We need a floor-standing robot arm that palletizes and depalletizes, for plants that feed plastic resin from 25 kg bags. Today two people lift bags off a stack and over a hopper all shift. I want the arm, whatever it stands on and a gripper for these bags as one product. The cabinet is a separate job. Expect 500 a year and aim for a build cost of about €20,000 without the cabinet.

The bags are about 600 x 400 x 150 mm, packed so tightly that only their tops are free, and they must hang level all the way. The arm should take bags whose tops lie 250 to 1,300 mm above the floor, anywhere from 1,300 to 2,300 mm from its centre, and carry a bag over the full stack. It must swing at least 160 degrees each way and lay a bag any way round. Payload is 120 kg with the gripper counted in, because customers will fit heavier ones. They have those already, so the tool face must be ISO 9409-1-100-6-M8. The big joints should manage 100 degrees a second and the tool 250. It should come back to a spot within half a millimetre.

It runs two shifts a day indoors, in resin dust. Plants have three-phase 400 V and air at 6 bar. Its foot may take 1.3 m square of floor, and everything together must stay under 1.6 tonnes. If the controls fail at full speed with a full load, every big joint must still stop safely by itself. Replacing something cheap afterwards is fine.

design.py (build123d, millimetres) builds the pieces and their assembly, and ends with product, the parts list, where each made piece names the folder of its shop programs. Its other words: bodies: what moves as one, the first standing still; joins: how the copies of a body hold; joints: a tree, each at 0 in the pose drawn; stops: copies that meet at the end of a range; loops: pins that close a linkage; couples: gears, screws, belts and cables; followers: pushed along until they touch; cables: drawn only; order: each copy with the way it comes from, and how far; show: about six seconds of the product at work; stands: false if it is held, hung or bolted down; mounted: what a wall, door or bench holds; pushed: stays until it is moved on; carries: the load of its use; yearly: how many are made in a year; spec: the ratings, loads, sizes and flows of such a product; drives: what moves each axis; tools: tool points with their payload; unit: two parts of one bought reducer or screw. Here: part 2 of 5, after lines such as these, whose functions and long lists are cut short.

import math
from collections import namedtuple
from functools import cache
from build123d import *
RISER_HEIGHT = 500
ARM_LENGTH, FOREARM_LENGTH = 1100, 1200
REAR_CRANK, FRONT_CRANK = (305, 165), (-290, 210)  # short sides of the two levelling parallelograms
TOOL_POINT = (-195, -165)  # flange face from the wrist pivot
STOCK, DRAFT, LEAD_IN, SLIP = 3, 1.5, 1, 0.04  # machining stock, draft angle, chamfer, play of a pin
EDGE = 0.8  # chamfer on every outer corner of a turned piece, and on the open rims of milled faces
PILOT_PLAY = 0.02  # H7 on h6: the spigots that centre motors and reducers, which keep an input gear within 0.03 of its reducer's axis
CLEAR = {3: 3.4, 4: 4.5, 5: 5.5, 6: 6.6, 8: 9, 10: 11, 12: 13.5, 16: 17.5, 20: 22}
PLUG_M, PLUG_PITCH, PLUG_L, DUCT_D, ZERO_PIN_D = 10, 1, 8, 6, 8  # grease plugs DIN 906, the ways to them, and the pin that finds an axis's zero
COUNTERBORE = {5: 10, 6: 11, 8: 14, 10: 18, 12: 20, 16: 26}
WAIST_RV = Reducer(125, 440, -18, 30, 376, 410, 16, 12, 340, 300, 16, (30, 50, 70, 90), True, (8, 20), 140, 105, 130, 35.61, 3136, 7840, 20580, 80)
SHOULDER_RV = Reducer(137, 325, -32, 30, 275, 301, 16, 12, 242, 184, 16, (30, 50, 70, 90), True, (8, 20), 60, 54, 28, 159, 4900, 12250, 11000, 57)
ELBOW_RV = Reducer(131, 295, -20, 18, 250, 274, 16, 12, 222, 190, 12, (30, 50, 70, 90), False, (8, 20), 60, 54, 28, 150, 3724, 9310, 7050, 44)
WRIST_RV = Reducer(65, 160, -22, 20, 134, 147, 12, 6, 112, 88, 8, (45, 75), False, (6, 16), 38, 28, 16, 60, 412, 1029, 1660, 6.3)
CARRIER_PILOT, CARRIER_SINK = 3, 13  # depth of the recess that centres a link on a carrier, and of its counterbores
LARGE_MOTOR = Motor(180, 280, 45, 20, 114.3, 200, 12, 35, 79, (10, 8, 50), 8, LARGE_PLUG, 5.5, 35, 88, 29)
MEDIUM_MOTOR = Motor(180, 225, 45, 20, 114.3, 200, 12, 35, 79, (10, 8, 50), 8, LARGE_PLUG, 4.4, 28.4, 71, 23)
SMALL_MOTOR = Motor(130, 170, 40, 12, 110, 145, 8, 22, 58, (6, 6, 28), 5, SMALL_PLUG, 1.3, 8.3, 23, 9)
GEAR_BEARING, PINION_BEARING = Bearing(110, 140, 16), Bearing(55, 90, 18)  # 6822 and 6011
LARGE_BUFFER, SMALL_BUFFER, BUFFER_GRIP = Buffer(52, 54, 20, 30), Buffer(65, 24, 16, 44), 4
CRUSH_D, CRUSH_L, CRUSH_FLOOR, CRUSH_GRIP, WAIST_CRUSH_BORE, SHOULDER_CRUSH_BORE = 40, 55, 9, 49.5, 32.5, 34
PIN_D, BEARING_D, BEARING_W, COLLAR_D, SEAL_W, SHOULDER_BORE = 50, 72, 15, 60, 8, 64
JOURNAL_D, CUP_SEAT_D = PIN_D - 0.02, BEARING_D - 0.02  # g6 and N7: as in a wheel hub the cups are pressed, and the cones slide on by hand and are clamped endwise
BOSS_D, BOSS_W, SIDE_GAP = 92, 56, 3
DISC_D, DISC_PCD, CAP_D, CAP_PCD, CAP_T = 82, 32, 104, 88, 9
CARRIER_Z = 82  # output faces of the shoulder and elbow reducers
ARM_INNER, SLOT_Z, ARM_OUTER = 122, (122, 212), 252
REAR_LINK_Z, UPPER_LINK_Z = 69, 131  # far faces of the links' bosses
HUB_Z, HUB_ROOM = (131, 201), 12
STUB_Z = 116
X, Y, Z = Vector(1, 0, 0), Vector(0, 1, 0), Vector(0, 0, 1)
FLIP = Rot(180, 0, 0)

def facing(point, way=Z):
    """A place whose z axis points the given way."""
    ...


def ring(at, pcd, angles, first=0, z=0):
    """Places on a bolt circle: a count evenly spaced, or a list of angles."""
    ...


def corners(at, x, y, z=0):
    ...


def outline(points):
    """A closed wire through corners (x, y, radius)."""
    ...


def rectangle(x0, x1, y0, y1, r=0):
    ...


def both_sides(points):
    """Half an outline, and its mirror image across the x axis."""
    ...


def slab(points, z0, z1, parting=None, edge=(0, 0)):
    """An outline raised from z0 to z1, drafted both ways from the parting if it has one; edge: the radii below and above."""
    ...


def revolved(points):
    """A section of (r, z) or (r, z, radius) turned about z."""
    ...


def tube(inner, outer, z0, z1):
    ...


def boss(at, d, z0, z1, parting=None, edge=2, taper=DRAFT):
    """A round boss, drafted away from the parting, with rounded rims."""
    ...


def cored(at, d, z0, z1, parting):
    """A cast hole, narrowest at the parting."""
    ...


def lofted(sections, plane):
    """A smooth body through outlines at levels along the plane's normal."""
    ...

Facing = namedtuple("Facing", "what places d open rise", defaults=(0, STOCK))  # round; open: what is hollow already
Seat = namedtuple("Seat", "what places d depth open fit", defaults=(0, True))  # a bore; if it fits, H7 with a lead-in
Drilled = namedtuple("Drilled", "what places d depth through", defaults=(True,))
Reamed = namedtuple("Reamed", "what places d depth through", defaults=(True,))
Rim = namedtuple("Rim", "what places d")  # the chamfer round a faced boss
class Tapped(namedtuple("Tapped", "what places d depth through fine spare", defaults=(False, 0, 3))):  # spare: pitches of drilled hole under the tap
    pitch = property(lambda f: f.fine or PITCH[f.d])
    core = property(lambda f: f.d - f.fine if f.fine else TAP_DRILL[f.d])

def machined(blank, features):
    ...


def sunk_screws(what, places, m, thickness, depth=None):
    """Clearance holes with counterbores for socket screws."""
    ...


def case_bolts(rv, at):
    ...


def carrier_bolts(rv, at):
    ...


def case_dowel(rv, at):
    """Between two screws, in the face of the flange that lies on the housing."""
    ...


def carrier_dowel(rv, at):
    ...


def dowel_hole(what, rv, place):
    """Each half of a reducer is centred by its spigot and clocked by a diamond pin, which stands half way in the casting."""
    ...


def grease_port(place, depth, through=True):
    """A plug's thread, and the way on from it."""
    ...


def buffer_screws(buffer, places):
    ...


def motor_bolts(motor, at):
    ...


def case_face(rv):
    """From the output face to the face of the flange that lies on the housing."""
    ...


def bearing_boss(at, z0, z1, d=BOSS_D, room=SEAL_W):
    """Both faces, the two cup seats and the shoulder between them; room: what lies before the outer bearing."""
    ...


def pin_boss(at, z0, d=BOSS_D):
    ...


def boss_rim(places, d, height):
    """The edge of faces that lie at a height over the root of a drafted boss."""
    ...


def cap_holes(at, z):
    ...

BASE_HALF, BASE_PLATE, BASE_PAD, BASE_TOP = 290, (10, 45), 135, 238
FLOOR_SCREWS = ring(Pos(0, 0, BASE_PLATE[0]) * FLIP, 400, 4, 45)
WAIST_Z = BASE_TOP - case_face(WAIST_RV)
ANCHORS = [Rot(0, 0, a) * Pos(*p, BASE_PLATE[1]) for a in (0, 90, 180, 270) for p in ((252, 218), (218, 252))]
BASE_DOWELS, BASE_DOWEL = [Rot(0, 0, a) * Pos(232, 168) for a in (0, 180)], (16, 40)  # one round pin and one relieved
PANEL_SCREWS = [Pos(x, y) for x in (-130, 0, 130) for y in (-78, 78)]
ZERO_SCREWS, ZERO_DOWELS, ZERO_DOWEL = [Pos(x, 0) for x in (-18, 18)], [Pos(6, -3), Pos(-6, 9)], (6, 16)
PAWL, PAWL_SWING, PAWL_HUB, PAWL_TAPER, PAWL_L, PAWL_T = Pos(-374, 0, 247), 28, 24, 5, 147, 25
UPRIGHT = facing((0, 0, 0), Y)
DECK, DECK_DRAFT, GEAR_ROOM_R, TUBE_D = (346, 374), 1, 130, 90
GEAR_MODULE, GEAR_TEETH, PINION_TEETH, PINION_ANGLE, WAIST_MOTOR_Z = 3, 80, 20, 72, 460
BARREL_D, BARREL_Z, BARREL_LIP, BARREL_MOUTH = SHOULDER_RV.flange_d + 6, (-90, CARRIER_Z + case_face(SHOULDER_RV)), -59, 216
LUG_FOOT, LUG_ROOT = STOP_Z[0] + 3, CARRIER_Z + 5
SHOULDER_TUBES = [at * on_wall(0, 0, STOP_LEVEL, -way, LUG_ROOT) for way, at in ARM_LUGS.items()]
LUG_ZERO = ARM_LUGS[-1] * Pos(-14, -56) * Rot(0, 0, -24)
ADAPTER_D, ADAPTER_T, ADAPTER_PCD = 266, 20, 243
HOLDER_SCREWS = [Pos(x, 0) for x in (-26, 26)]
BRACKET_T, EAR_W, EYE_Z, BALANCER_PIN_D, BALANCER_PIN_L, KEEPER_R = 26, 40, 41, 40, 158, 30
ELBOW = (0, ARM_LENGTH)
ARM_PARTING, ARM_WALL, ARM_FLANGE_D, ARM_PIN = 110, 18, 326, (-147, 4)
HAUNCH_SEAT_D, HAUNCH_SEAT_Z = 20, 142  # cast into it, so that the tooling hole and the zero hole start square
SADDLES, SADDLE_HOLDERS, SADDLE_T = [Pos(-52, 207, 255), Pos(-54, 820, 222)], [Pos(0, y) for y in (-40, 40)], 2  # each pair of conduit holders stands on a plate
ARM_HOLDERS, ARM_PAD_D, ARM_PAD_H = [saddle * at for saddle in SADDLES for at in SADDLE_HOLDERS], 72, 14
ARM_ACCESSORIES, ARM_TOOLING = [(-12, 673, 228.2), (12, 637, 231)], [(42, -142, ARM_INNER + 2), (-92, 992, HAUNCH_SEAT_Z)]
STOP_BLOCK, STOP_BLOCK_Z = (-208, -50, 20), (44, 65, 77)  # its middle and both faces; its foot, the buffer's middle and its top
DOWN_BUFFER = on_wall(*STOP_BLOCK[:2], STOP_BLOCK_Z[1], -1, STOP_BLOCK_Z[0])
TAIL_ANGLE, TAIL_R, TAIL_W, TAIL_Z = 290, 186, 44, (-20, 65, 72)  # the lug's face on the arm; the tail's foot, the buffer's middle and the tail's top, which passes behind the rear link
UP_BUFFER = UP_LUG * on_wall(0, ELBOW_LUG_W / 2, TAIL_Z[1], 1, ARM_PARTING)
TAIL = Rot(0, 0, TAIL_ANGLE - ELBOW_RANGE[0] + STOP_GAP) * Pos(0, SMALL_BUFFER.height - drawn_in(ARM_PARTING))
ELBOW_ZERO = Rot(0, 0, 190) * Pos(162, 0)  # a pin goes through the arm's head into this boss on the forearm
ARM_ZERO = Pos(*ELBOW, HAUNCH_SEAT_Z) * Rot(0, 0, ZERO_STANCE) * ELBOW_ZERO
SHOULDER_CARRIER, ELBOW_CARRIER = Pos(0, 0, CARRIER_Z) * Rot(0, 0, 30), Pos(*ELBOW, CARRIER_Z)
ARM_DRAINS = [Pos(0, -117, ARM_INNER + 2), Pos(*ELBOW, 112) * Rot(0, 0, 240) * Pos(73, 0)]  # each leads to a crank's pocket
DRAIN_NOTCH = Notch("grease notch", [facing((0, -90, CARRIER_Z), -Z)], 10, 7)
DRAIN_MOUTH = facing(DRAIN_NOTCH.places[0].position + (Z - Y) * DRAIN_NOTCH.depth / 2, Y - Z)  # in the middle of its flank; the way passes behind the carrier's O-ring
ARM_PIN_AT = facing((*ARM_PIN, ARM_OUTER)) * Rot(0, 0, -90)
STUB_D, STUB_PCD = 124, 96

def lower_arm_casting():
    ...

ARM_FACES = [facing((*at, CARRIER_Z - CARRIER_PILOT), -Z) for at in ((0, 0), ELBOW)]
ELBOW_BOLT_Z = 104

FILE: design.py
LOWER_ARM_CUTS = [
    Drilled("tooling holes", [facing(at) for at in ARM_TOOLING], 9, HAUNCH_SEAT_Z - CARRIER_Z + 2),
    Tapped("accessory holes", [facing(at) for at in ARM_ACCESSORIES], 10, ARM_WALL + 3, True),
    Facing("shoulder face", ARM_FACES[:1], SHOULDER_RV.carrier_d + 28), Seat("shoulder pilot", ARM_FACES[:1], SHOULDER_RV.carrier_d, CARRIER_PILOT),
    Facing("elbow face", ARM_FACES[1:], ELBOW_RV.carrier_d + 28), Seat("elbow pilot", ARM_FACES[1:], ELBOW_RV.carrier_d, CARRIER_PILOT),
    Tapped("shoulder screws", carrier_bolts(SHOULDER_RV, SHOULDER_CARRIER * FLIP), SHOULDER_RV.carrier_m, 29, spare=2),  # their floors close the grease room
    dowel_hole("carrier dowels", SHOULDER_RV, carrier_dowel(SHOULDER_RV, SHOULDER_CARRIER)), dowel_hole("carrier dowels", ELBOW_RV, carrier_dowel(ELBOW_RV, ELBOW_CARRIER)),
    Reamed("zero holes", [LUG_ZERO * Pos(0, 0, LUG_FOOT) * FLIP], ZERO_PIN_D, 20, False),
    Reamed("zero holes", [ARM_ZERO], ZERO_PIN_D, HAUNCH_SEAT_Z - CARRIER_Z + 1),
    Tapped("crush tube screws", SHOULDER_TUBES, 5, 15), Tapped("buffer screws", buffer_screws(SMALL_BUFFER, [UP_BUFFER]), 5, 14),
    *grease_port(ARM_DRAINS[0], 26, False), DRAIN_NOTCH, Drilled("grease way", [DRAIN_MOUTH], DUCT_D, 32.5), *grease_port(ARM_DRAINS[1], 112 - CARRIER_Z),
    *sunk_screws("elbow screws", carrier_bolts(ELBOW_RV, facing((*ELBOW, 112))), ELBOW_RV.carrier_m, 112 - CARRIER_Z, 112 - ELBOW_BOLT_Z),
    Facing("stub face", [facing((*ELBOW, STUB_Z))], STUB_D + 6), Seat("stub pilot", [facing((*ELBOW, STUB_Z))], PIN_D, 9),
    Tapped("stub screws", ring(facing((*ELBOW, STUB_Z)), STUB_PCD, 6), 8, 19),
    Facing("pin head face", [ARM_PIN_AT], DISC_D + 4, 0, 2), Seat("balancer pin bore", [ARM_PIN_AT], BALANCER_PIN_D, ARM_OUTER - CARRIER_Z + CARRIER_PILOT + 1),
    Tapped("keeper screw", [ARM_PIN_AT * Pos(KEEPER_R, 0)], 8, 17),
    Facing("holder pads", ARM_HOLDERS, ARM_PAD_D + 2), boss_rim(ARM_HOLDERS, ARM_PAD_D, ARM_PAD_H),
    Tapped("holder screws", [at * screw for at in ARM_HOLDERS for screw in HOLDER_SCREWS], 5, 12),
]


def make_lower_arm():
    return machined(lower_arm_casting(), LOWER_ARM_CUTS)


# ---------------------------------------------------------------- forearm (from the elbow axis, along -x)
WRIST = (-FOREARM_LENGTH, 0)
FOREARM_WALL, FOREARM_BARREL, FOREARM_FLOOR, FOREARM_END = 8, (-87, CARRIER_Z + case_face(ELBOW_RV)), -52, 42
ELBOW_SEAT = 72  # behind it the barrel is cored wider
ROOT_WALL, ROOT_TAPER, ROOT_FILLET = 12, 70, 6  # the reducer's face is milled into the box's near wall, which thickens inward under it
# x, underside, top, far face, near face
FOREARM_ROWS = [(-40, -119, 119, -62, 50), (-170, -106, 123, -62, 50), (-300, -77, 122, -61, 50), (-430, -64, 118, -58, 49), (-560, -57, 110, -55, 48),
                (-690, -47, 97, -52, 46), (-820, -42, 82, -48, 44), (-950, -43, 68, -45, 42), (-1080, -56, 51, -41, 39), (-1210, -73, 36, -37, 37)]
FOREARM_WINDOWS = [(-440, 28, 130, 66), (-930, 13, 100, 42)]  # core prints on the far side
ELBOW_BOX, FOREARM_HOLDER = facing((-222, 14, -68), -Z) * Rot(0, 0, -60), facing((-690, 10, -58), -Z) * Rot(0, 0, 90)
BOX_SCREWS = [Pos(x, x) for x in (-31, 31)]
BOX_PAD_D, HOLDER_PAD_D, PAD_ROOT = 116, 72, -11
ELBOW_MOTOR = facing((0, 0, FOREARM_BARREL[0])) * Rot(0, 0, 180)
ELBOW_NIPPLE = Rot(0, 0, 40) * facing((ELBOW_RV.flange_d / 2 + 1, 0, FOREARM_FLOOR + 6), X)
FOREARM_TOOLING = [(-162, -80), (-148, 92), (-1160, -48)]


def forearm_section(low, high, far, near, r):
    lean = lambda z: abs(z) * math.tan(math.radians(DRAFT))
    return [(high, 0, 0), (high - lean(near), near, r), (low + lean(near), near, r), (low, 0, 0), (low + lean(far), far, r), (high - lean(far), far, r)]


def forearm_skin():
    with BuildPart() as arm:
        add(lofted([(x, forearm_section(*row, 16)) for x, *row in FOREARM_ROWS], Plane.YZ))
        add(boss((0, 0), ELBOW_RV.flange_d + 4, FOREARM_BARREL[0] - STOCK, FOREARM_BARREL[1] + STOCK, 2))
        add(boss((WRIST[0], -16), 122, -FOREARM_END + 2, FOREARM_END - 2, 2, 10))
        add(boss(WRIST, 100, -FOREARM_END - STOCK, FOREARM_END + STOCK, 2))
        add(cored(WRIST, SHOULDER_BORE - 2 * STOCK, -FOREARM_END - STOCK, FOREARM_END + STOCK, 0), mode=Mode.SUBTRACT)
        add(slab(rectangle(STOP_BLOCK[0] - 35, STOP_BLOCK[0] + 35, *STOP_BLOCK[1:], 2), *STOP_BLOCK_Z[::2], 0, (0, 1)))  # stop block
        add(TAIL * slab(rectangle(TAIL_R - 35, TAIL_R + 34, 0, TAIL_W, 3), *TAIL_Z[::2], 0, (2, 1)))
        add(TAIL * slab([(128, -12, 3), (TAIL_R + 10, 1, 3), (TAIL_R + 10, TAIL_W - 1, 3), (112, TAIL_W + 24, 3)], TAIL_Z[0] + 2, FOREARM_BARREL[1] - 3, 0, (2, 2)))  # its web
        add(ELBOW_ZERO * boss((0, 0), 20, 42, CARRIER_Z - 5, 0))
        add(slab(rectangle(-222, -194, -32, 2, 4), 60, 80, 80, (2, 0)), mode=Mode.SUBTRACT)
        add(slab(rectangle(-378, -256, -20, 40, 6), 44, 54, 0, (0, 1.5)))  # label pad
        add(ELBOW_BOX * boss((0, 0), BOX_PAD_D, PAD_ROOT, STOCK, -20))
        add(FOREARM_HOLDER * boss((0, 0), HOLDER_PAD_D, PAD_ROOT, STOCK, -20))
        add(boss((0, 0), ELBOW_RV.spigot_d - 2 * STOCK + 2, FOREARM_FLOOR + 10, 60, 60, 0, 1), mode=Mode.SUBTRACT)
        add(boss((0, 0), ELBOW_RV.spigot_d + 6, FOREARM_FLOOR, FOREARM_BARREL[1] - ELBOW_SEAT + 2, edge=4), mode=Mode.SUBTRACT)
        add(cored((0, 0), MEDIUM_MOTOR.pilot_d - 2 * STOCK - 2, FOREARM_BARREL[0] - STOCK, FOREARM_FLOOR, FOREARM_FLOOR + 1), mode=Mode.SUBTRACT)
    return arm.part


def forearm_room():
    w, barrel, root = FOREARM_WALL, ELBOW_RV.flange_d / 2, FOREARM_BARREL[1] - ROOT_WALL
    with BuildPart() as room:
        add(lofted([(x, forearm_section(low + w, high - w, far + w, near - w, 9)) for x, low, high, far, near in FOREARM_ROWS], Plane.YZ))
        add(slab(rectangle(-1135, -60, -150, 150), -80, 80), mode=Mode.INTERSECT)
        add(revolved([(0, -80), (barrel, -80), (barrel, root, ROOT_FILLET), (barrel + ROOT_TAPER, FOREARM_BARREL[1]), (0, FOREARM_BARREL[1])]), mode=Mode.SUBTRACT)
        for x, y, length, width in FOREARM_WINDOWS:
            add(slab(rectangle(x - length / 2, x + length / 2, y - width / 2, y + width / 2, width / 2 - 1), -90, -20, 0))
    return room.part


@cache
def forearm_casting():
    with BuildPart() as arm:
        add(forearm_skin())
        add(forearm_room(), mode=Mode.SUBTRACT)
    return arm.part


FOREARM_CUTS = [
    Drilled("tooling holes", [facing((*at, z), Z * z) for at in FOREARM_TOOLING for z in (52, -64)], 9, 64),
    Facing("reducer face", [facing((0, 0, FOREARM_BARREL[1]))], ELBOW_RV.flange_d + 6, ELBOW_RV.spigot_d - 2 * STOCK, 6),
    Seat("reducer seat", [facing((0, 0, FOREARM_BARREL[1]))], ELBOW_RV.spigot_d, ELBOW_SEAT, ELBOW_RV.spigot_d - 2 * STOCK - 2),
    Tapped("reducer screws", case_bolts(ELBOW_RV, facing((0, 0, FOREARM_BARREL[1]))), ELBOW_RV.case_m, 25),
    dowel_hole("case dowel", ELBOW_RV, case_dowel(ELBOW_RV, Pos(0, 0, CARRIER_Z))), Reamed("zero hole", [ELBOW_ZERO * Pos(0, 0, CARRIER_Z - 5)], ZERO_PIN_D, 20, False),
    Facing("motor face", [ELBOW_MOTOR * FLIP], ELBOW_RV.flange_d + 6, MEDIUM_MOTOR.pilot_d - 2 * STOCK - 2),
    Seat("motor pilot", [ELBOW_MOTOR * FLIP], MEDIUM_MOTOR.pilot_d, FOREARM_FLOOR - FOREARM_BARREL[0] + 1, MEDIUM_MOTOR.pilot_d - 2 * STOCK - 2),
    Tapped("motor screws", motor_bolts(MEDIUM_MOTOR, ELBOW_MOTOR * FLIP), MEDIUM_MOTOR.bolt, 23),
    *bearing_boss(WRIST, -FOREARM_END, FOREARM_END, 100),
    Facing("box pad", [ELBOW_BOX], BOX_PAD_D + 2), Tapped("box screws", [ELBOW_BOX * at for at in BOX_SCREWS], 5, 12),
    Facing("holder pad", [FOREARM_HOLDER], HOLDER_PAD_D + 2), Tapped("holder screws", [FOREARM_HOLDER * at for at in HOLDER_SCREWS], 5, 12),
    boss_rim([ELBOW_MOTOR * FLIP], ELBOW_RV.flange_d + 4, FOREARM_BARREL[0] - 2), boss_rim([ELBOW_BOX], BOX_PAD_D, PAD_ROOT), boss_rim([FOREARM_HOLDER], HOLDER_PAD_D, PAD_ROOT),
    Tapped("buffer screws", buffer_screws(SMALL_BUFFER, [DOWN_BUFFER]), 5, 14),
    Tapped("grease nipple", [ELBOW_NIPPLE], 8, 28, True), Tapped("label screw", [Pos(-267, 32, 54)], 4, 7),
]


def make_forearm():
    return machined(forearm_casting(), FOREARM_CUTS)


# ---------------------------------------------------------------- elbow plate (from the elbow axis)
PLATE_PARTING, PLATE_WEB, PLATE_RIM, HUB_D = 129, 147, 172, 122
PLATE_OUTLINE = [(0, -82, 56), (120, 40, 400), (318, 126, 10), (288, 207, 10), (150, 152, 500), (-80, 148, 450), (-268, 240, 10), (-312, 180, 10), (-205, 128, 200)]
PLATE_POCKET = [(0, -40, 20), (112, 56, 300), (262, 121, 8), (249, 174, 8), (152, 136, 400), (-83, 132, 400), (-215, 194, 6), (-225, 156, 6), (-192, 138, 50)]
PLATE_CRANK = [(-330, 80, 0), (-225, 80, 30), (-135, PLATE_PARTING, 0), (-135, PLATE_PARTING + 1, 0), (-330, PLATE_PARTING + 1, 0)]
PLATE_RAMP = [(-140, PLATE_RIM + 4, 0), (-340, PLATE_RIM + 4, 0), (-340, PLATE_PARTING + 2, 0), (-228, PLATE_PARTING + 2, 30)]
ARC_SLOT = (90, 92, 72, 17)  # radius, middle angle, sweep, width
STAY_AT, STAY_SCREWS, STAY_PAD_D, STAY_PAD_H = Pos(-132, 118, 196) * Rot(0, 0, 135), [Pos(x, 0) for x in (-10, 10)], 42, 55
FRONT_BOSS_Z, REAR_BOSS_Z = UPPER_LINK_Z - SIDE_GAP - BOSS_W, REAR_LINK_Z + BOSS_W + SIDE_GAP


@cache
def elbow_plate_casting():
    radius, middle, sweep, width = ARC_SLOT
    with BuildPart() as crank:
        add(slab(PLATE_OUTLINE, 78, PLATE_PARTING, PLATE_PARTING))
        add(Plane.XZ.location * slab(PLATE_CRANK, -260, 0), mode=Mode.INTERSECT)
    with BuildPart() as plate:
        add(slab(PLATE_OUTLINE, PLATE_PARTING, PLATE_RIM, PLATE_PARTING, (0, 3)))
        add(slab(PLATE_POCKET, PLATE_WEB, PLATE_RIM + 2, PLATE_RIM + 2, (4, 0)), mode=Mode.SUBTRACT)
        add(Plane.XZ.location * slab(PLATE_RAMP, -260, 0), mode=Mode.SUBTRACT)
        add(crank.part)
        add(revolved([(0, HUB_Z[0] - STOCK), (HUB_D / 2 + 3, HUB_Z[0] - STOCK), (HUB_D / 2 + 3, PLATE_PARTING), (HUB_D / 2 - 4, HUB_Z[1] + STOCK, 2), (0, HUB_Z[1] + STOCK)]))
        add(boss(REAR_CRANK, BOSS_D + 2, REAR_BOSS_Z - STOCK, REAR_BOSS_Z + BOSS_W + STOCK, PLATE_PARTING))
        add(boss(FRONT_CRANK, BOSS_D + 2, FRONT_BOSS_Z - STOCK, FRONT_BOSS_Z + BOSS_W + STOCK, PLATE_PARTING, 1))
        add(STAY_AT * boss((0, 0), STAY_PAD_D, -STAY_PAD_H, STOCK, -STAY_PAD_H))
        for at, d in (((0, 0), SHOULDER_BORE), (REAR_CRANK, SHOULDER_BORE), (FRONT_CRANK, PIN_D)):
            add(cored(at, d - 2 * STOCK, 60, HUB_Z[1] + STOCK, PLATE_PARTING), mode=Mode.SUBTRACT)
        with BuildSketch(Plane.XY.offset(PLATE_WEB + 2)):
            with BuildLine():
                arc = CenterArc((0, 0), radius, middle - sweep / 2, sweep)
            SlotArc(arc, width)
        extrude(amount=-25, taper=DRAFT, mode=Mode.SUBTRACT)
    return plate.part


ELBOW_PLATE_CUTS = [
    Drilled("tooling holes", [Pos(*at, PLATE_WEB) for at in ((-96, 84), (200, 124))], 6.6, PLATE_WEB - PLATE_PARTING),
    *bearing_boss((0, 0), *HUB_Z, HUB_D + 4, HUB_ROOM), cap_holes((0, 0), HUB_Z[1]),
    *bearing_boss(REAR_CRANK, REAR_BOSS_Z, REAR_BOSS_Z + BOSS_W), *pin_boss(FRONT_CRANK, FRONT_BOSS_Z),
    Seat("pin bore from behind", [facing((*FRONT_CRANK, FRONT_BOSS_Z), -Z)], PIN_D, BOSS_W / 2, PIN_D - 2 * STOCK),
    Facing("stay pad", [STAY_AT], STAY_PAD_D + 2), Tapped("stay screws", [STAY_AT * at for at in STAY_SCREWS], 6, 14),
    Rim("rim", [facing((0, 0, HUB_Z[1]))], HUB_D - 8), boss_rim([STAY_AT], STAY_PAD_D, STAY_PAD_H),
    *(boss_rim([facing((*at, z), way)], BOSS_D + 2, z - PLATE_PARTING) for at, z, way in ((REAR_CRANK, REAR_BOSS_Z + BOSS_W, Z), (REAR_CRANK, REAR_BOSS_Z, -Z), (FRONT_CRANK, FRONT_BOSS_Z, -Z))),
]


def make_elbow_plate():
    return machined(elbow_plate_casting(), ELBOW_PLATE_CUTS)


# ---------------------------------------------------------------- levelling links (from the first pivot; z = 0 in the middle of the web)
LINK_HALF, WEB_HALF, PAD_D, POCKET_EDGE = 21, 6, 30, 1.5
REAR_LINK_OUTLINE = [(40, -22, 8), (74, 60, 100), (167, 590, 900), (42, 1115, 8), (-44, 1085, 8), (80, 590, 800), (-6, 85, 120), (-40, 22, 8)]
REAR_LINK_POCKETS = [[(14, 108, 22), (66, 100, 22), (136, 510, 22), (82, 516, 22)], [(80, 586, 22), (133, 594, 22), (104, 760, 300), (52, 988, 22), (1, 976, 22), (52, 750, 300)]]
REAR_LINK_PADS = [(35, 76), (106, 551)]
REAR_LINK_BOSSES = [((0, 0), CAP_D + 2, SHOULDER_BORE), (ELBOW, BOSS_D + 6, PIN_D)]
UPPER_LINK_HALF, UPPER_LINK_PADS = 27, [(-85 - 257.5 * k, 0) for k in range(5)]


def link_casting(points, pockets, pads, bosses):
    """An I-section with a pocket in each face between round pads, and a boss (place, diameter, bore) at each end."""
    with BuildPart() as link:
        add(slab(points, -LINK_HALF, LINK_HALF, 0, (3, 3)))
        for pocket in pockets:
            add(slab(pocket, WEB_HALF, LINK_HALF + 1, LINK_HALF + 1, (4, 0)), mode=Mode.SUBTRACT)
            add(slab(pocket, -LINK_HALF - 1, -WEB_HALF, -LINK_HALF - 1, (0, 4)), mode=Mode.SUBTRACT)
        fillet([edge for face in link.faces().filter_by(Plane.XY) for rim in face.inner_wires() for edge in rim.edges()], POCKET_EDGE)
        for at in pads:
            add(boss(at, PAD_D, -LINK_HALF - 3, LINK_HALF + 3, 0))
        for at, d, bore in bosses:
            add(boss(at, d, -BOSS_W / 2 - STOCK, BOSS_W / 2 + STOCK, 0))
            add(cored(at, bore - 2 * STOCK, -BOSS_W / 2 - STOCK, BOSS_W / 2 + STOCK, 0), mode=Mode.SUBTRACT)
    return link.part


@cache
def rear_link_casting():
    return link_casting(REAR_LINK_OUTLINE, REAR_LINK_POCKETS, REAR_LINK_PADS, REAR_LINK_BOSSES)


REAR_LINK_CUTS = [
    Drilled("tooling holes", [facing((*at, LINK_HALF + 3)) for at in REAR_LINK_PADS], 9, 2 * LINK_HALF + 6),
    *bearing_boss((0, 0), -BOSS_W / 2, BOSS_W / 2, CAP_D), cap_holes((0, 0), BOSS_W / 2), *pin_boss(ELBOW, -BOSS_W / 2, BOSS_D + 4),
    Seat("pin bore from behind", [facing((*ELBOW, -BOSS_W / 2), -Z)], PIN_D, BOSS_W / 2, PIN_D - 2 * STOCK),
    *(boss_rim([facing((*at, way * BOSS_W / 2), Z * way) for way in (-1, 1)], d, BOSS_W / 2) for at, d, _ in REAR_LINK_BOSSES),
]


def make_rear_link():
    return machined(rear_link_casting(), REAR_LINK_CUTS)


@cache
def upper_link_casting():
    edge = [(0, 40, 5), (-110, UPPER_LINK_HALF, 300), (110 - FOREARM_LENGTH, UPPER_LINK_HALF, 300), (-FOREARM_LENGTH, 40, 5)]
    pockets = [rectangle(b[0] + 21, a[0] - 21, 10 - UPPER_LINK_HALF, UPPER_LINK_HALF - 10, 16) for a, b in zip(UPPER_LINK_PADS, UPPER_LINK_PADS[1:])]
    return link_casting(both_sides(edge), pockets, UPPER_LINK_PADS, [(at, BOSS_D, SHOULDER_BORE) for at in ((0, 0), WRIST)])


UPPER_LINK_CUTS = [
    Drilled("tooling holes", [facing((*at, LINK_HALF + 3)) for at in UPPER_LINK_PADS[::4]], 6.6, 2 * LINK_HALF + 6),
    *bearing_boss((0, 0), -BOSS_W / 2, BOSS_W / 2), *bearing_boss(WRIST, -BOSS_W / 2, BOSS_W / 2),
]


def make_upper_link():
    return machined(upper_link_casting(), UPPER_LINK_CUTS)


# ---------------------------------------------------------------- wrist housing (from the wrist pivot)
WRIST_HALF, WRIST_WALL, WRIST_FRONT, WRIST_FLOOR, WRIST_OUTPUT = 100, 11, -299, (-63, -40), -140
WRIST_SIDE = [(-310, -63, 0), (-20, -63, 40), (30, -30, 20), (30, 42, 20), (-75, 52, 190), (-205, 142, 200), (-232, 185, 0), (-310, 80, 0)]
WRIST_HORN = [(-215, 70, 10), (-195, 128, 10), (-250, 212, 10), (-322, 186, 10), (-286, 150, 40), (-272, 70, 10)]
HORN_ROOT, HORN_TAPER = (136, 70), 145  # y and z of the horn's root inside; the near wall thickens toward it over this height
WRIST_WINDOW, WRIST_FAR_WINDOW = [(-174, -9, 4), (-68, -5, 5), (-68, 18, 5), (-174, 68, 4)], rectangle(-112, -70, -8, 24, 6)
TOOL_AXIS = Pos(TOOL_POINT[0], 0) * UPRIGHT
WRIST_REDUCER = TOOL_AXIS * Pos(0, 0, WRIST_OUTPUT) * FLIP
WRIST_FACE = WRIST_REDUCER * Pos(0, 0, case_face(WRIST_RV))
WRIST_MOTOR = TOOL_AXIS * Pos(0, 0, WRIST_FLOOR[1]) * FLIP * Rot(0, 0, -90)
WRIST_BOX, NECK_R = facing((-165, 0, -WRIST_HALF), -Z), 82
WRIST_NIPPLE = TOOL_AXIS * Rot(0, 0, 75) * facing((NECK_R, 0, -75), X)
FLANGE_ZERO, GAUGE_PIN = Rot(0, 0, 120), (6, 8)  # with the flange at zero a gauge with two pins bridges a hole in its rim and one in the housing
WRIST_TOOLING, WRIST_PAD = [(-172, -26), (-110, -26)], rectangle(-184, -92, -52, -15, 8)
WRIST_NECK = WRIST_OUTPUT - case_face(WRIST_RV) - STOCK


def wrist_plan(front, half, r):
    """Seen from above: a round nose, open to the rear."""
    return [(front, 0, 0), (front + 3, -half, r), (70, -half, 0), (70, half, 0), (front + 3, half, r)]


def wrist_skin():
    """Parted at z = 0, through the tool's axis."""
    with BuildPart() as wrist:
        add(UPRIGHT * slab(wrist_plan(WRIST_FRONT - 1, WRIST_HALF, 88), WRIST_FLOOR[0] - 2, 200, None, (8, 0)))
        add(slab(WRIST_HORN, WRIST_HALF / 2, FRONT_BOSS_Z + 4))  # the horn's foot runs on into the nose
        add(slab(WRIST_SIDE, -110, 110, 0), mode=Mode.INTERSECT)
        add(Plane.YZ.location * slab([(54, -110, 0), (220, -110, 0), (220, HORN_ROOT[1], 0), (*HORN_ROOT, 0), (54, -80, 0)], -320, 70), mode=Mode.SUBTRACT)  # the far side is low
        add(slab(WRIST_HORN, FRONT_BOSS_Z + 4, WRIST_HALF + 1, 0, (0, 4)))
        add(slab(WRIST_PAD, WRIST_HALF - 4, WRIST_HALF + 2, 0, (0, 1)))
        add(boss((0, 0), CAP_D + 5, -WRIST_HALF - 1, WRIST_HALF + STOCK, 0))
        add(boss(FRONT_CRANK, BOSS_D + 2, FRONT_BOSS_Z - STOCK, FRONT_BOSS_Z + BOSS_W + STOCK, 0))
        add(cored(FRONT_CRANK, PIN_D - 2 * STOCK - 2, FRONT_BOSS_Z - STOCK, FRONT_BOSS_Z + BOSS_W + STOCK, 0), mode=Mode.SUBTRACT)
        add(TOOL_AXIS * revolved([(0, WRIST_NECK), (NECK_R, WRIST_NECK, 1), (NECK_R, -50), (0, -50)]))
    return wrist.part


def wrist_room():
    """One core, whose box is parted like the pattern."""
    inner, (top, back) = WRIST_HALF - WRIST_WALL, HORN_ROOT
    with BuildPart() as room:
        add(UPRIGHT * slab(wrist_plan(WRIST_FRONT + WRIST_WALL - 1, inner, 72), WRIST_FLOOR[1] - 10, 137))
        add(slab(rectangle(-320, 90, WRIST_FLOOR[1] - STOCK - 2, 150), -100, 100, 0), mode=Mode.INTERSECT)
        add(Plane.YZ.location * slab([(top - HORN_TAPER, inner, 0), (top, back, 0), (150, back, 0), (150, WRIST_HALF, 0)], -320, 90), mode=Mode.SUBTRACT)
        add(UPRIGHT * slab(rectangle(-92, 90, -inner + 5, inner - 5, 20), -80, 0))
        add(TOOL_AXIS * tube(0, 162, -50, WRIST_FLOOR[1] + STOCK), mode=Mode.SUBTRACT)
        add(TOOL_AXIS * revolved([(0, -110), (64, -110), (64, -70, 2), (52, -70), (52, -30), (0, -30)]))
        add(slab(WRIST_WINDOW, back, 110, 0))
        add(slab(WRIST_FAR_WINDOW, -110, 1 - inner, 0))
        for way in (1, -1):
            add(boss((0, 0), CAP_D + 6, *sorted((way * (FOREARM_END + SIDE_GAP), way * 110)), way * 110), mode=Mode.SUBTRACT)
        add(boss((0, 0), COLLAR_D - 2 * STOCK, -110, 110, 0, 0, 1))
    return room.part


@cache
def wrist_housing_casting():
    with BuildPart() as wrist:
        add(wrist_skin())
        add(wrist_room(), mode=Mode.SUBTRACT)
    return wrist.part

WRIST_CUTS = [
    Drilled("drain holes", [facing((-114, WRIST_FLOOR[0], z), -Y) for z in (-70, 70)], 9, WRIST_FLOOR[1] - WRIST_FLOOR[0]),
    Drilled("tooling holes", [facing((*at, z), Z * z) for at in WRIST_TOOLING for z in (WRIST_HALF + 2, -WRIST_HALF - 2)], 6.6, WRIST_WALL + 3),
    Tapped("accessory holes", [facing((x, -41, WRIST_HALF + 2)) for x, _ in WRIST_TOOLING], 6, WRIST_WALL + 3, True),
    Facing("reducer face", [WRIST_FACE], 168, 128), Seat("reducer seat", [WRIST_FACE], WRIST_RV.spigot_d, 26, 128),
    Tapped("reducer screws", case_bolts(WRIST_RV, WRIST_FACE), WRIST_RV.case_m, 13), dowel_hole("case dowel", WRIST_RV, case_dowel(WRIST_RV, WRIST_REDUCER)),
    Reamed("zero hole", [TOOL_AXIS * FLANGE_ZERO * facing((NECK_R, 0, -73), X)], *GAUGE_PIN, False),
    Seat("motor pilot", [WRIST_FACE * Pos(0, 0, -28)], SMALL_MOTOR.pilot_d, 34, 104),
    Facing("motor face", [WRIST_MOTOR * FLIP], 166, SMALL_MOTOR.pilot_d),
    Tapped("motor screws", motor_bolts(SMALL_MOTOR, WRIST_MOTOR * FLIP), SMALL_MOTOR.bolt, 16),
    Facing("shaft flange face", [facing((0, 0, WRIST_HALF))], CAP_D + 4, COLLAR_D - 2 * STOCK - 4),
    Seat("shaft bore", [facing((0, 0, WRIST_HALF))], COLLAR_D, WRIST_HALF - FOREARM_END, COLLAR_D - 2 * STOCK - 4), cap_holes((0, 0), WRIST_HALF),
    Seat("sleeve bore", [facing((0, 0, -WRIST_HALF - 1), -Z)], COLLAR_D, WRIST_HALF - FOREARM_END, COLLAR_D - 2 * STOCK - 4),
    *pin_boss(FRONT_CRANK, FRONT_BOSS_Z), Rim("rim", [WRIST_FACE], 2 * NECK_R),
    *(boss_rim([facing((*FRONT_CRANK, FRONT_BOSS_Z + z), way)], BOSS_D + 2, z + STOCK) for z, way in ((0, -Z), (BOSS_W, Z))),
    Tapped("box screws", [WRIST_BOX * at for at in BOX_SCREWS], 5, WRIST_WALL + 1, True),
    Tapped("grease nipple", [WRIST_NIPPLE], 6, 19, True),
]


def make_wrist_housing():
    return machined(wrist_housing_casting(), WRIST_CUTS)


# ---------------------------------------------------------------- turned pieces: from z0, steps of (diameter, end); grooves (root, from, to)
Turned = namedtuple("Turned", "z0 outside inside grooves", defaults=((), ()))
JOURNAL_Z = SIDE_GAP + SEAL_W  # from the face of the boss that carries a pin
JOURNAL_END = SIDE_GAP + BOSS_W - SEAL_W
DISC_T, WASHER_T, PIN_WASHER_T, STUB_T, PULL = 15, 10, 8, 12, 0.5  # PULL: a pin ends short; a shim, chosen for 0.03 of preload, fills the gap
RING_CORD, RING_GROOVE = 2, (2.7, 1.55)  # O-ring, and its groove's width and depth
STUB_END = HUB_Z[1] - HUB_ROOM - STUB_Z
WRIST_JOURNAL, SLEEVE_END = FOREARM_END - SEAL_W, -WRIST_HALF - 2
FLANGE_T, TOOL_PCD = WRIST_OUTPUT - TOOL_POINT[1], 100
TUBE_Z, TUBE_BORE, TUBE_PILOT, TUBE_PCD = WAIST_Z - WAIST_RV.length, 80, 112, 124
GEAR_Z, GEAR_W, GEAR_BORE, GEAR_PCD, BACKLASH = 16, 25, 124, 142, 0.15
PINION_Z, PINION_JOURNAL, PINION_SCREW_Z, KEYWAY_TOP, KEYWAY_RELIEF = (131, 160), (90, 108), 140, 20.8, (43, 61, 69)
SPACER_L, POST_L, ADAPTER_L = 30, 170, ADAPTER_T + 14
TUBE_TOP, TUBE_RING_Z, ADAPTER_RING_Z = DECK[1] + 7, TUBE_Z + 7, ADAPTER_T + 8


def ring_groove(bore, z):
    """For an O-ring on a spigot that goes into the bore."""
    return bore - 2 * RING_GROOVE[1], z - RING_GROOVE[0] / 2, z + RING_GROOVE[0] / 2


LINK_PIN = Turned(PULL - BOSS_W, [(PIN_D - SLIP, 0), (COLLAR_D, JOURNAL_Z), (JOURNAL_D, JOURNAL_END - PULL)])
PIN_DISC = Turned(0, [(COLLAR_D, SEAL_W + 1), (DISC_D, DISC_T)])
CLAMP_WASHER = Turned(0, [(COLLAR_D, WASHER_T)])
PIN_WASHER = Turned(0, [(68, PIN_WASHER_T)], [(CLEAR[16], PIN_WASHER_T)])
HUB_CAP = Turned(-3, [(CUP_SEAT_D - SLIP, 0), (CAP_D, CAP_T)], [(65, 4), (0, CAP_T)])
ELBOW_STUB = Turned(-8, [(PIN_D - SLIP, 0), (STUB_D, STUB_T), (COLLAR_D, HUB_Z[0] + SEAL_W - STUB_Z), (JOURNAL_D, STUB_END - PULL)])
WRIST_SHAFT = Turned(SLEEVE_END + PULL, [(PIN_D - SLIP, 1 - WRIST_JOURNAL), (JOURNAL_D, WRIST_JOURNAL), (COLLAR_D - SLIP, WRIST_HALF), (CAP_D, WRIST_HALF + CAP_T)])
WRIST_SLEEVE = Turned(SLEEVE_END, [(COLLAR_D - SLIP, -WRIST_JOURNAL)], [(PIN_D, -WRIST_JOURNAL)])
TOOL_FLANGE = Turned(0, [(125, FLANGE_T + CARRIER_PILOT)], [(63, 6), (0, FLANGE_T), (WRIST_RV.carrier_d, FLANGE_T + CARRIER_PILOT)])  # ISO 9409-1-100-6-M8
CABLE_TUBE = Turned(TUBE_Z - 8, [(138, TUBE_Z), (TUBE_PILOT - 2 * SLIP, TUBE_Z + 12), (TUBE_D - 2 * SLIP, TUBE_TOP)], [(TUBE_BORE, TUBE_TOP)],
                    [(TUBE_D - 4.8, 357, 361), ring_groove(TUBE_PILOT, TUBE_RING_Z)])
CENTRE_GEAR = Turned(0, [(GEAR_MODULE * (GEAR_TEETH + 2), GEAR_W)], [(GEAR_BORE, GEAR_W)])
WAIST_PINION = Turned(8, [(51, PINION_JOURNAL[0]), (PINION_BEARING.bore + 0.02, PINION_JOURNAL[1]), (62, PINION_Z[0]), (GEAR_MODULE * (PINION_TEETH + 2), PINION_Z[1])],
                      [(LARGE_MOTOR.shaft_d, LARGE_MOTOR.shaft_l), (CLEAR[8], PINION_SCREW_Z), (COUNTERBORE[8], PINION_Z[1])],
                      [(52, PINION_JOURNAL[1] + 5, PINION_Z[0])])  # a bearing just above the teeth takes their load off the motor; the hob runs out in the groove
MOTOR_ADAPTER = Turned(0, [(ADAPTER_D, ADAPTER_T), (BARREL_MOUTH - PILOT_PLAY, ADAPTER_L)], [(LARGE_MOTOR.pilot_d, ADAPTER_L)], [ring_groove(BARREL_MOUTH, ADAPTER_RING_Z)])
BALANCER_PIN = Turned(-BALANCER_PIN_L, [(BALANCER_PIN_D - SLIP, 0), (DISC_D, 8)])  # straight through both cheeks: 125 N/mm2 of bending at 25 kN
BALANCER_SPACER = Turned(0, [(50, SPACER_L)], [(BALANCER_PIN_D + 0.2, SPACER_L)])
GRIPPER_POST = Turned(0, [(22, POST_L)])
WAIST_CRUSH_TUBE, SHOULDER_CRUSH_TUBE = (Turned(0, [(CRUSH_D, CRUSH_L)], [(bore, CRUSH_L - CRUSH_FLOOR), (CLEAR[5], CRUSH_GRIP), (COUNTERBORE[5], CRUSH_L)])
                                         for bore in (WAIST_CRUSH_BORE, SHOULDER_CRUSH_BORE))  # the open end stands on the casting


def contour(z0, steps, way=1):
    """The points (r, z) of a stepped surface with its corners chamfered; way: 1 outside, -1 in a bore."""
    points, starts = [], [z0, *(end for _, end in steps)]
    for k, (d, end) in enumerate(steps):
        r, before, after = d / 2, *(d > 15 and (not 0 <= j < len(steps) or (d - steps[j][0]) * way > 4 * EDGE) for j in (k - 1, k + 1))
        points += [(r - way * EDGE, starts[k]), (r, starts[k] + EDGE)] if before else [(r, starts[k])]
        points += [(r, end - EDGE), (r - way * EDGE, end)] if after else [(r, end)]
    return points


def turned(shape, features=()):
    bore = contour(shape.z0, shape.inside or [(0, shape.outside[-1][1])], -1)
    with BuildPart() as piece:
        add(revolved(contour(shape.z0, shape.outside) + bore[::-1]))
        for root, z0, z1 in shape.grooves:
            wall = next(d for d, end in shape.outside if end > z1)
            add(tube(root, wall + 2, z0, z1), mode=Mode.SUBTRACT)
    return machined(piece.part, features)


def disc_holes(z):
    return Tapped("disc screws", ring(Pos(0, 0, z), DISC_PCD, 6, 30), 6, 15)


def bolt_hole(z):
    return Tapped("end bolt", [Pos(0, 0, z) * FLIP], 16, 26)


LINK_PIN_CUTS = [disc_holes(JOURNAL_END - PULL), bolt_hole(LINK_PIN.z0)]
PIN_DISC_CUTS = sunk_screws("disc screws", disc_holes(DISC_T).places, 6, DISC_T)
CLAMP_WASHER_CUTS = sunk_screws("washer screws", disc_holes(WASHER_T).places, 6, WASHER_T)
HUB_CAP_CUTS = sunk_screws("cap screws", cap_holes((0, 0), CAP_T).places, 6, CAP_T)
ELBOW_STUB_CUTS = [disc_holes(STUB_END - PULL), *sunk_screws("stub screws", ring(Pos(0, 0, STUB_T), STUB_PCD, 6), 8, STUB_T)]
WRIST_SHAFT_CUTS = [*sunk_screws("flange screws", cap_holes((0, 0), WRIST_HALF + CAP_T).places, 6, CAP_T), bolt_hole(WRIST_SHAFT.z0)]
TOOL_BOLTS, TOOL_DOWEL = ring(FLIP, TOOL_PCD, 6, 30), FLIP * Pos(TOOL_PCD / 2, 0)
TOOL_CARRIER, TOOL_DRAIN = Pos(0, 0, FLANGE_T) * FLIP, Pos(0, 0, 6) * FLIP
TOOL_FLANGE_CUTS = [*sunk_screws("carrier screws", carrier_bolts(WRIST_RV, FLIP), 8, FLANGE_T, 10), Tapped("tool screws", TOOL_BOLTS, 8, 17), Reamed("dowel hole", [TOOL_DOWEL], 8, 12, False),
                    dowel_hole("carrier dowel", WRIST_RV, carrier_dowel(WRIST_RV, TOOL_CARRIER)), *grease_port(TOOL_DRAIN, FLANGE_T - 6),
                    Reamed("zero hole", [FLANGE_ZERO * facing((TOOL_FLANGE.outside[0][0] / 2, 0, 15), X)], *GAUGE_PIN, False)]
CABLE_TUBE_CUTS = [Drilled("flange screws", ring(Pos(0, 0, CABLE_TUBE.z0) * FLIP, TUBE_PCD, 4, 45), CLEAR[6], 8)]
CENTRE_GEAR_CUTS = sunk_screws("gear screws", ring(Pos(0, 0, GEAR_W), GEAR_PCD, 8), 8, GEAR_W, 10)
ADAPTER_NIPPLE, ADAPTER_VENT = ring(FLIP, 196, (90, 270))
MOTOR_ADAPTER_CUTS = [*sunk_screws("adapter screws", ring(FLIP, ADAPTER_PCD, 8, 22.5), 10, ADAPTER_T), Tapped("motor screws", motor_bolts(LARGE_MOTOR, FLIP), 12, 23),
                      Tapped("grease nipple", [ADAPTER_NIPPLE], 8, ADAPTER_L, True), *grease_port(ADAPTER_VENT, ADAPTER_L)]
BALANCER_PIN_CUTS = sunk_screws("keeper screw", [Pos(KEEPER_R, 0, 8)], 8, 8, 4)
GRIPPER_POST_CUTS = [Tapped("post screws", [Pos(0, 0, POST_L), FLIP], 8, 18)]


def tooth_gaps(teeth, z0, z1):
    """All gaps of an involute spur gear, 20 degrees, the first tooth on +x."""
    pitch = GEAR_MODULE * teeth / 2
    base, root, tip = pitch * math.cos(math.radians(20)), pitch - 1.25 * GEAR_MODULE, pitch + GEAR_MODULE + 0.3
    involute = lambda r: math.tan(math.acos(base / r)) - math.acos(base / r) if r > base else 0
    half = lambda r: (math.pi * GEAR_MODULE + 2 * BACKLASH) / (4 * pitch) + involute(r) - involute(pitch)
    low = max(base, root + 0.5)
    flank = [(r * math.cos(half(r)), r * math.sin(half(r))) for r in (root, *(low + (tip - low) * k / 4 for k in range(5)))]
    with BuildPart() as gap:
        with BuildSketch(Plane.XY.offset(z0)):
            with BuildLine():
                for way in (1, -1):
                    Spline([(x, way * y) for x, y in flank[1:]])
                Polyline(flank[1], flank[0], *((x, -y) for x, y in flank[:2]))
                Line(flank[-1], (flank[-1][0], -flank[-1][1]))
            make_face()
        extrude(amount=z1 - z0)
    return [Rot(0, 0, 360 / teeth * (k + 0.5)) * gap.part for k in range(teeth)]


def make_link_pin():
    return turned(LINK_PIN, LINK_PIN_CUTS)


def make_pin_disc():
    return turned(PIN_DISC, PIN_DISC_CUTS)


def make_clamp_washer():
    return turned(CLAMP_WASHER, CLAMP_WASHER_CUTS)


def make_pin_washer():
    return turned(PIN_WASHER)


def make_hub_cap():
    return turned(HUB_CAP, HUB_CAP_CUTS)


def make_elbow_stub():
    return turned(ELBOW_STUB, ELBOW_STUB_CUTS)


def make_wrist_shaft():
    return turned(WRIST_SHAFT, WRIST_SHAFT_CUTS)


def make_wrist_sleeve():
    return turned(WRIST_SLEEVE)


def make_tool_flange():
    return turned(TOOL_FLANGE, TOOL_FLANGE_CUTS)


def make_cable_tube():
    return turned(CABLE_TUBE, CABLE_TUBE_CUTS)


def make_centre_gear():
    with BuildPart() as gear:
        add(turned(CENTRE_GEAR, CENTRE_GEAR_CUTS))
        add(tooth_gaps(GEAR_TEETH, -1, GEAR_W + 1), mode=Mode.SUBTRACT)
    return gear.part


def make_waist_pinion():
    with BuildPart() as pinion:
        add(turned(WAIST_PINION))
        add(tube(0, *KEYWAY_RELIEF), mode=Mode.SUBTRACT)
        add(tooth_gaps(PINION_TEETH, PINION_Z[0] - 1, PINION_Z[1] + 1), mode=Mode.SUBTRACT)
        add(slab(rectangle(0, KEYWAY_TOP, -LARGE_MOTOR.key[0] / 2, LARGE_MOTOR.key[0] / 2), 0, KEYWAY_RELIEF[1] + 1), mode=Mode.SUBTRACT)  # DIN 6885
    return pinion.part


def make_motor_adapter():
    return turned(MOTOR_ADAPTER, MOTOR_ADAPTER_CUTS)


def make_balancer_pin():
    return turned(BALANCER_PIN, BALANCER_PIN_CUTS)


def make_balancer_spacer():
    return turned(BALANCER_SPACER)


def make_gripper_post():
    return turned(GRIPPER_POST, GRIPPER_POST_CUTS)


def make_waist_crush_tube():
    return turned(WAIST_CRUSH_TUBE)


def make_shoulder_crush_tube():
    return turned(SHOULDER_CRUSH_TUBE)


# ---------------------------------------------------------------- plates: outline, windows, cut holes (x, y, d), what is drilled afterwards, and the chamfer round outline and windows
Plate = namedtuple("Plate", "thickness outline windows holes cuts edge", defaults=((), (), (), 0))


def centred(length, width, r=0, at=(0, 0)):
    return rectangle(at[0] - length / 2, at[0] + length / 2, at[1] - width / 2, at[1] + width / 2, r)


def spots(places, d):
    return [(at.position.X, at.position.Y, d) for at in places]


def on_top(places, thickness):
    return [Pos(at.position.X, at.position.Y, thickness) for at in places]


def plate(shape):
    with BuildPart() as piece:
        with BuildSketch():
            add(Face(outline(shape.outline)))
            for window in shape.windows:
                add(Face(outline(window)), mode=Mode.SUBTRACT)
            for x, y, d in shape.holes:
                with Locations((x, y)):
                    Circle(d / 2, mode=Mode.SUBTRACT)
        extrude(amount=shape.thickness)
        if shape.edge:
            chamfer([edge for face in piece.faces().filter_by(Plane.XY) for rim in face.wires() if len(rim.edges()) > 1 for edge in rim.edges()], shape.edge)
    return machined(piece.part, shape.cuts)


RISER_SIDE, RISER_TOP_T, RISER_FOOT_T, RISER_WALL_T, RISER_INSET, RIB_Y = 1000, 30, 20, 8, 10, 300
RISER_EDGE = 1.5  # more than a plasma cut strays
RISER_SEAT = RISER_TOP_T - 2  # four seats for the base's pads are milled after welding; they leave 1.4 diameters of thread for the anchor screws
RISER_BOX, RISER_WALL_H = RISER_SIDE - 2 * RISER_INSET, RISER_HEIGHT - RISER_SEAT - RISER_FOOT_T
RISER_TOP = Plate(RISER_TOP_T, centred(RISER_SIDE, RISER_SIDE, 10), holes=[(0, 0, 400)], edge=RISER_EDGE, cuts=[
    Drilled("tooling holes", ring(Pos(0, 0, RISER_TOP_T), 540, 4), 9, RISER_TOP_T), Facing("seats", corners(Pos(0, 0, RISER_SEAT), 205, 205), 228, 0, RISER_TOP_T - RISER_SEAT),
    Tapped("robot anchors", on_top(ANCHORS, RISER_SEAT), 20, RISER_SEAT, True), Reamed("dowel holes", on_top(BASE_DOWELS, RISER_SEAT), BASE_DOWEL[0], BASE_DOWEL[1] / 2, False)])
RISER_FOOT = Plate(RISER_FOOT_T, centred(1160, 1160, 30), [centred(900, 900, 40)], spots(corners(Pos(), 538, 400) + corners(Pos(), 400, 538), 26),
                   [Drilled("tooling holes", ring(Pos(0, 0, RISER_FOOT_T), 930, 4), 9, RISER_FOOT_T)], RISER_EDGE)
RISER_WALL = Plate(RISER_WALL_T, centred(RISER_BOX - RISER_WALL_T, RISER_WALL_H))
RISER_RIB = Plate(RISER_WALL_T, centred(RISER_BOX - 2 * RISER_WALL_T - 1, 200))

# The connector panel and its battery hatch
PANEL_T, HATCH_T, BOARD_T, STANDOFF_L = 6, 2, 1.6, 8
GASKET_T, GASKET_SQUEEZED, HATCH_GASKET_T, HATCH_GAP = 5, 3.5, 2, 1.6  # foam on the cast face, held off by spacers; rubber under the hatch
SOCKETS, SOCKET_SCREWS = [Pos(-88, 0), Pos(-36, 0)], corners(Pos(), 16, 65)  # size 24B bulkhead housings
AIR_PORT, EARTH_STUD, HATCH = Pos(8, 40), Pos(8, -40), Pos(72, 0)
HATCH_SCREWS, BOARD_SCREWS, BOARD_SIZE = corners(Pos(), 37, 57), corners(Pos(), 22, 43), (54, 96)
PANEL_GASKET = Plate(GASKET_T, centred(282, 178, 8), [centred(238, 134, 12)], spots(PANEL_SCREWS, 10.5))
HATCH_GASKET = Plate(HATCH_GASKET_T, centred(88, 128, 6), [centred(62, 104, 6)], spots(HATCH_SCREWS, CLEAR[4]))
CONNECTOR_PANEL = Plate(PANEL_T, centred(282, 178, 8), [*(centred(35, 112, 2, (at.position.X, 0)) for at in SOCKETS), centred(62, 104, 6, (HATCH.position.X, 0))],
                        [*spots(PANEL_SCREWS, CLEAR[6]), *spots([AIR_PORT], 20.5)],
                        [Tapped("socket and hatch screws", on_top([at * s for at in SOCKETS for s in SOCKET_SCREWS] + [HATCH * s for s in HATCH_SCREWS], PANEL_T), 4, PANEL_T, True),
                         Tapped("earth screw", on_top([EARTH_STUD], PANEL_T), 6, PANEL_T, True)])
BATTERY_HATCH = Plate(HATCH_T, centred(88, 128, 6), holes=spots(HATCH_SCREWS, CLEAR[4]), cuts=[Drilled("standoffs", on_top(BOARD_SCREWS, HATCH_T), 4.2, HATCH_T)])
CELLS, CELL_PEGS = [Pos(x, -16) for x in (-10.5, 10.5)], [Pos(-6, 2.75), Pos(6, 49.25)]  # AA holders
BATTERY_BOARD = Plate(BOARD_T, centred(*BOARD_SIZE, 2), holes=spots(BOARD_SCREWS, 3.2) + spots([at * peg for at in CELLS for peg in CELL_PEGS], 2.6))
BATTERY_PLUGS, BATTERY_PLUG_Y = (-13.5, -4.5, 4.5, 13.5), -38
RATING_PLATE = Plate(1, centred(54, 42, 3))
CONDUIT_STAY_T = 8
STAY_HOLDER = Pos(125, 0, CONDUIT_STAY_T) * Rot(0, 0, -135)
CONDUIT_STAY = Plate(CONDUIT_STAY_T, [(-22, -14, 8), (84, -14, 12), (104, -38, 8), (163, 21, 8), (144, 40, 8), (118, 14, 12), (-22, 14, 8)], holes=spots(STAY_SCREWS, CLEAR[6]),
                     cuts=[Tapped("holder screws", [STAY_HOLDER * at for at in HOLDER_SCREWS], 5, CONDUIT_STAY_T, True)])
HOLDER_SADDLE = Plate(SADDLE_T, centred(66, 110, 4), holes=spots([at * screw for at in SADDLE_HOLDERS for screw in HOLDER_SCREWS], CLEAR[5]))

# The waist's cables (angle: diameter) are held at both ends of their loop, on the cable tube's mouth and on the base's floor, by rubber discs that a split clamp squeezes
# Each cable is laid in, with its plugs on, through a knife cut from its hole to the rim; the cuts take no rubber away
CABLE_RING, WAIST_CABLES = 29, {72: 7.5, 105: 13, 145: 13, 180: 7.5, 205: 7.5, 228: 7, 255: 10, 290: 7.5, 325: 9, 0: 13}
GROMMET_D, GROMMET_T, FLOOR_DISCS, TUBE_DISCS, TUBE_MOUTH = TUBE_D + 3, 5, 3, 2, UPRIGHT * Pos(0, 0, TUBE_TOP)
CABLE_GROMMET = Plate(GROMMET_T, centred(GROMMET_D, GROMMET_D, GROMMET_D / 2 - 0.5), holes=[spot for angle, d in WAIST_CABLES.items() for spot in spots(ring(Pos(), 2 * CABLE_RING, [angle]), d - 0.5)])
CLAMP_T, CLAMP_GAP, CLAMP_EAR, CLAMP_BACK, CLAMP_SCREW_X, FLOOR_T = FLOOR_DISCS * GROMMET_T, 2, 17, 56, 58, 3
CLAMP_RELIEF = math.radians(10)  # toward the split the bore runs out in tangents, so that it pinches no rubber
CLAMP_SIDE = [((TUBE_D - CLAMP_GAP * math.sin(CLAMP_RELIEF)) / 2 / math.cos(CLAMP_RELIEF), CLAMP_GAP / 2, 1), (66, CLAMP_GAP / 2, 1), (66, CLAMP_EAR, 1), (51, CLAMP_EAR, 1), (51, CLAMP_BACK, 12)]
CABLE_CLAMP = Plate(CLAMP_T, [*CLAMP_SIDE, *((-x, y, r) for x, y, r in CLAMP_SIDE[::-1]), (0, TUBE_D / 2 / math.sin(CLAMP_RELIEF), TUBE_D / 2)], cuts=[
    Drilled("screw hole", [facing((-CLAMP_SCREW_X, CLAMP_EAR, CLAMP_T / 2), Y)], CLEAR[6], CLAMP_EAR - CLAMP_GAP / 2),
    Tapped("screw thread", [facing((CLAMP_SCREW_X, CLAMP_EAR, CLAMP_T / 2), Y)], 6, CLAMP_EAR - CLAMP_GAP / 2, True),
    Tapped("foot screws", [facing((x, CLAMP_BACK, CLAMP_T / 2), Y) for x in (-32, 32)], 5, 12)])
FLOOR_CLAMP = Rot(0, 0, 128) * Pos(118, CLAMP_T / 2, BASE_PLATE[0] + CLAMP_BACK) * Rot(90, 0, 0)
FLOOR_GROMMET, CLAMP_FEET = FLOOR_CLAMP * Rot(0, 0, 15), [FLOOR_CLAMP * Rot(0, 0, 180) * at for at in CABLE_CLAMP.cuts[2].places]
BASE_FLOOR = Plate(FLOOR_T, centred(424, 424, 211.5), holes=spots(FLOOR_SCREWS + CLAMP_FEET, CLEAR[5]))

# The gripper, from the tool flange's face
TOP_T, FRAME_T, STAY_H, STAY_T, CAGE, CUP_PLATE_Z, CUP_STROKE = 15, 10, 127, 12, (450, 330), -280, 50
DECK_Z, GRIPPER_EDGE = -TOP_T - POST_L - FRAME_T, 0.5
POSTS, STAYS, STAY_PITCH = corners(Pos(), 160, 92), corners(Pos(), 198, 154), 16
STAY_BOLTS = [at * Pos(x, 0) for at in STAYS for x in (-STAY_PITCH, STAY_PITCH)]
CYLINDERS, CYLINDER_SCREWS, CUPS = [Pos(x, 0) for x in (-55, 55)], corners(Pos(), 20, 20), [Pos(x, 0) for x in (-118, 118)]
VALVES, FILTER, FOOT_SCREWS = Pos(64, -128), Pos(-75, -122), [Pos(x, 0) for x in (-18, 18)]
GUIDES, GUIDE_D, GUIDE_L, GUIDE_SINK, BUSH_SCREWS = corners(Pos(), 176, 48), 20, 225, 4, ring(Pos(), 43, 4, 45)  # solid shafts in linear bushes LMK20LUU, each in a seat of the cup plate
WRAP_HOLDER, WRAP_SCREWS = Pos(-163, 70), [Pos(x, 0) for x in (-16, 16)]
GRIPPER_TOP = Plate(TOP_T, centred(370, 230, 12), [centred(60, 104, 15, (x, 0)) for x in (-118, 118)], [(0, 0, 24)], [
    Drilled("screw holes", on_top(TOOL_BOLTS + POSTS, TOP_T), CLEAR[8], TOP_T), Reamed("dowel hole", on_top([TOOL_DOWEL], TOP_T), 8, 10, False),
    Tapped("holder screws", on_top([WRAP_HOLDER * at for at in WRAP_SCREWS], TOP_T), 5, TOP_T, True)], GRIPPER_EDGE)
GRIPPER_DECK = Plate(FRAME_T, centred(*CAGE, 6), [*(centred(50, 104, 15, (x, 0)) for x in (-116, 116)), centred(240, 70, 15, (0, 102))], spots(CYLINDERS + GUIDES, 24), [
    Drilled("post screws", on_top(POSTS, FRAME_T), CLEAR[8], FRAME_T), Tapped("bush screws", on_top([at * s for at in GUIDES for s in BUSH_SCREWS], FRAME_T), 5, FRAME_T, True),
    Drilled("screw holes", on_top(STAY_BOLTS + [at * s for at in CYLINDERS for s in CYLINDER_SCREWS] + [at * s for at in (VALVES, FILTER) for s in FOOT_SCREWS], FRAME_T), CLEAR[6], FRAME_T)], GRIPPER_EDGE)
GRIPPER_STAY = Plate(STAY_T, centred(50, STAY_H, 1), [centred(20, 36, 9, (0, y)) for y in (-24, 24)], cuts=[
    Tapped("stay screws", [facing((x, way * STAY_H / 2, STAY_T / 2), Y * way) for x in (-STAY_PITCH, STAY_PITCH) for way in (-1, 1)], 6, 13)])
STRIPPER_FRAME = Plate(FRAME_T, centred(*CAGE, 6), [centred(408, 272, 20)], cuts=[Drilled("stay screws", on_top(STAY_BOLTS, FRAME_T), CLEAR[6], FRAME_T)], edge=GRIPPER_EDGE)
CUP_PLATE = Plate(FRAME_T, centred(392, 132, 20), [centred(160, 30, 14, (0, y)) for y in (-35, 35)], spots(CUPS, 21), [
    Drilled("rod screws", on_top(CYLINDERS + GUIDES, FRAME_T), CLEAR[8], FRAME_T), Seat("guide seats", on_top(GUIDES, FRAME_T), GUIDE_D, GUIDE_SINK)], GRIPPER_EDGE)
ZERO_HOLE_Y = -25
ZERO_BLOCK_PLATE = Plate(20, [(-28, 14, 3), (-28, -16, 3), (-10, -34, 5), (10, -34, 5), (28, -16, 3), (28, 14, 3)], cuts=[
    *sunk_screws("block screws", on_top(ZERO_SCREWS, 20), 6, 20), Reamed("zero hole", [Pos(0, ZERO_HOLE_Y, 20)], ZERO_PIN_D, 20),
    Reamed("dowel holes", on_top(ZERO_DOWELS, 20), ZERO_DOWEL[0], 20)])
PAWL_FLANK = [(x, (PAWL_HUB - x * math.sin(math.radians(PAWL_TAPER))) / math.cos(math.radians(PAWL_TAPER)), r) for x, r in ((PAWL_L, 11), (-PAWL_HUB, PAWL_HUB - 1))]
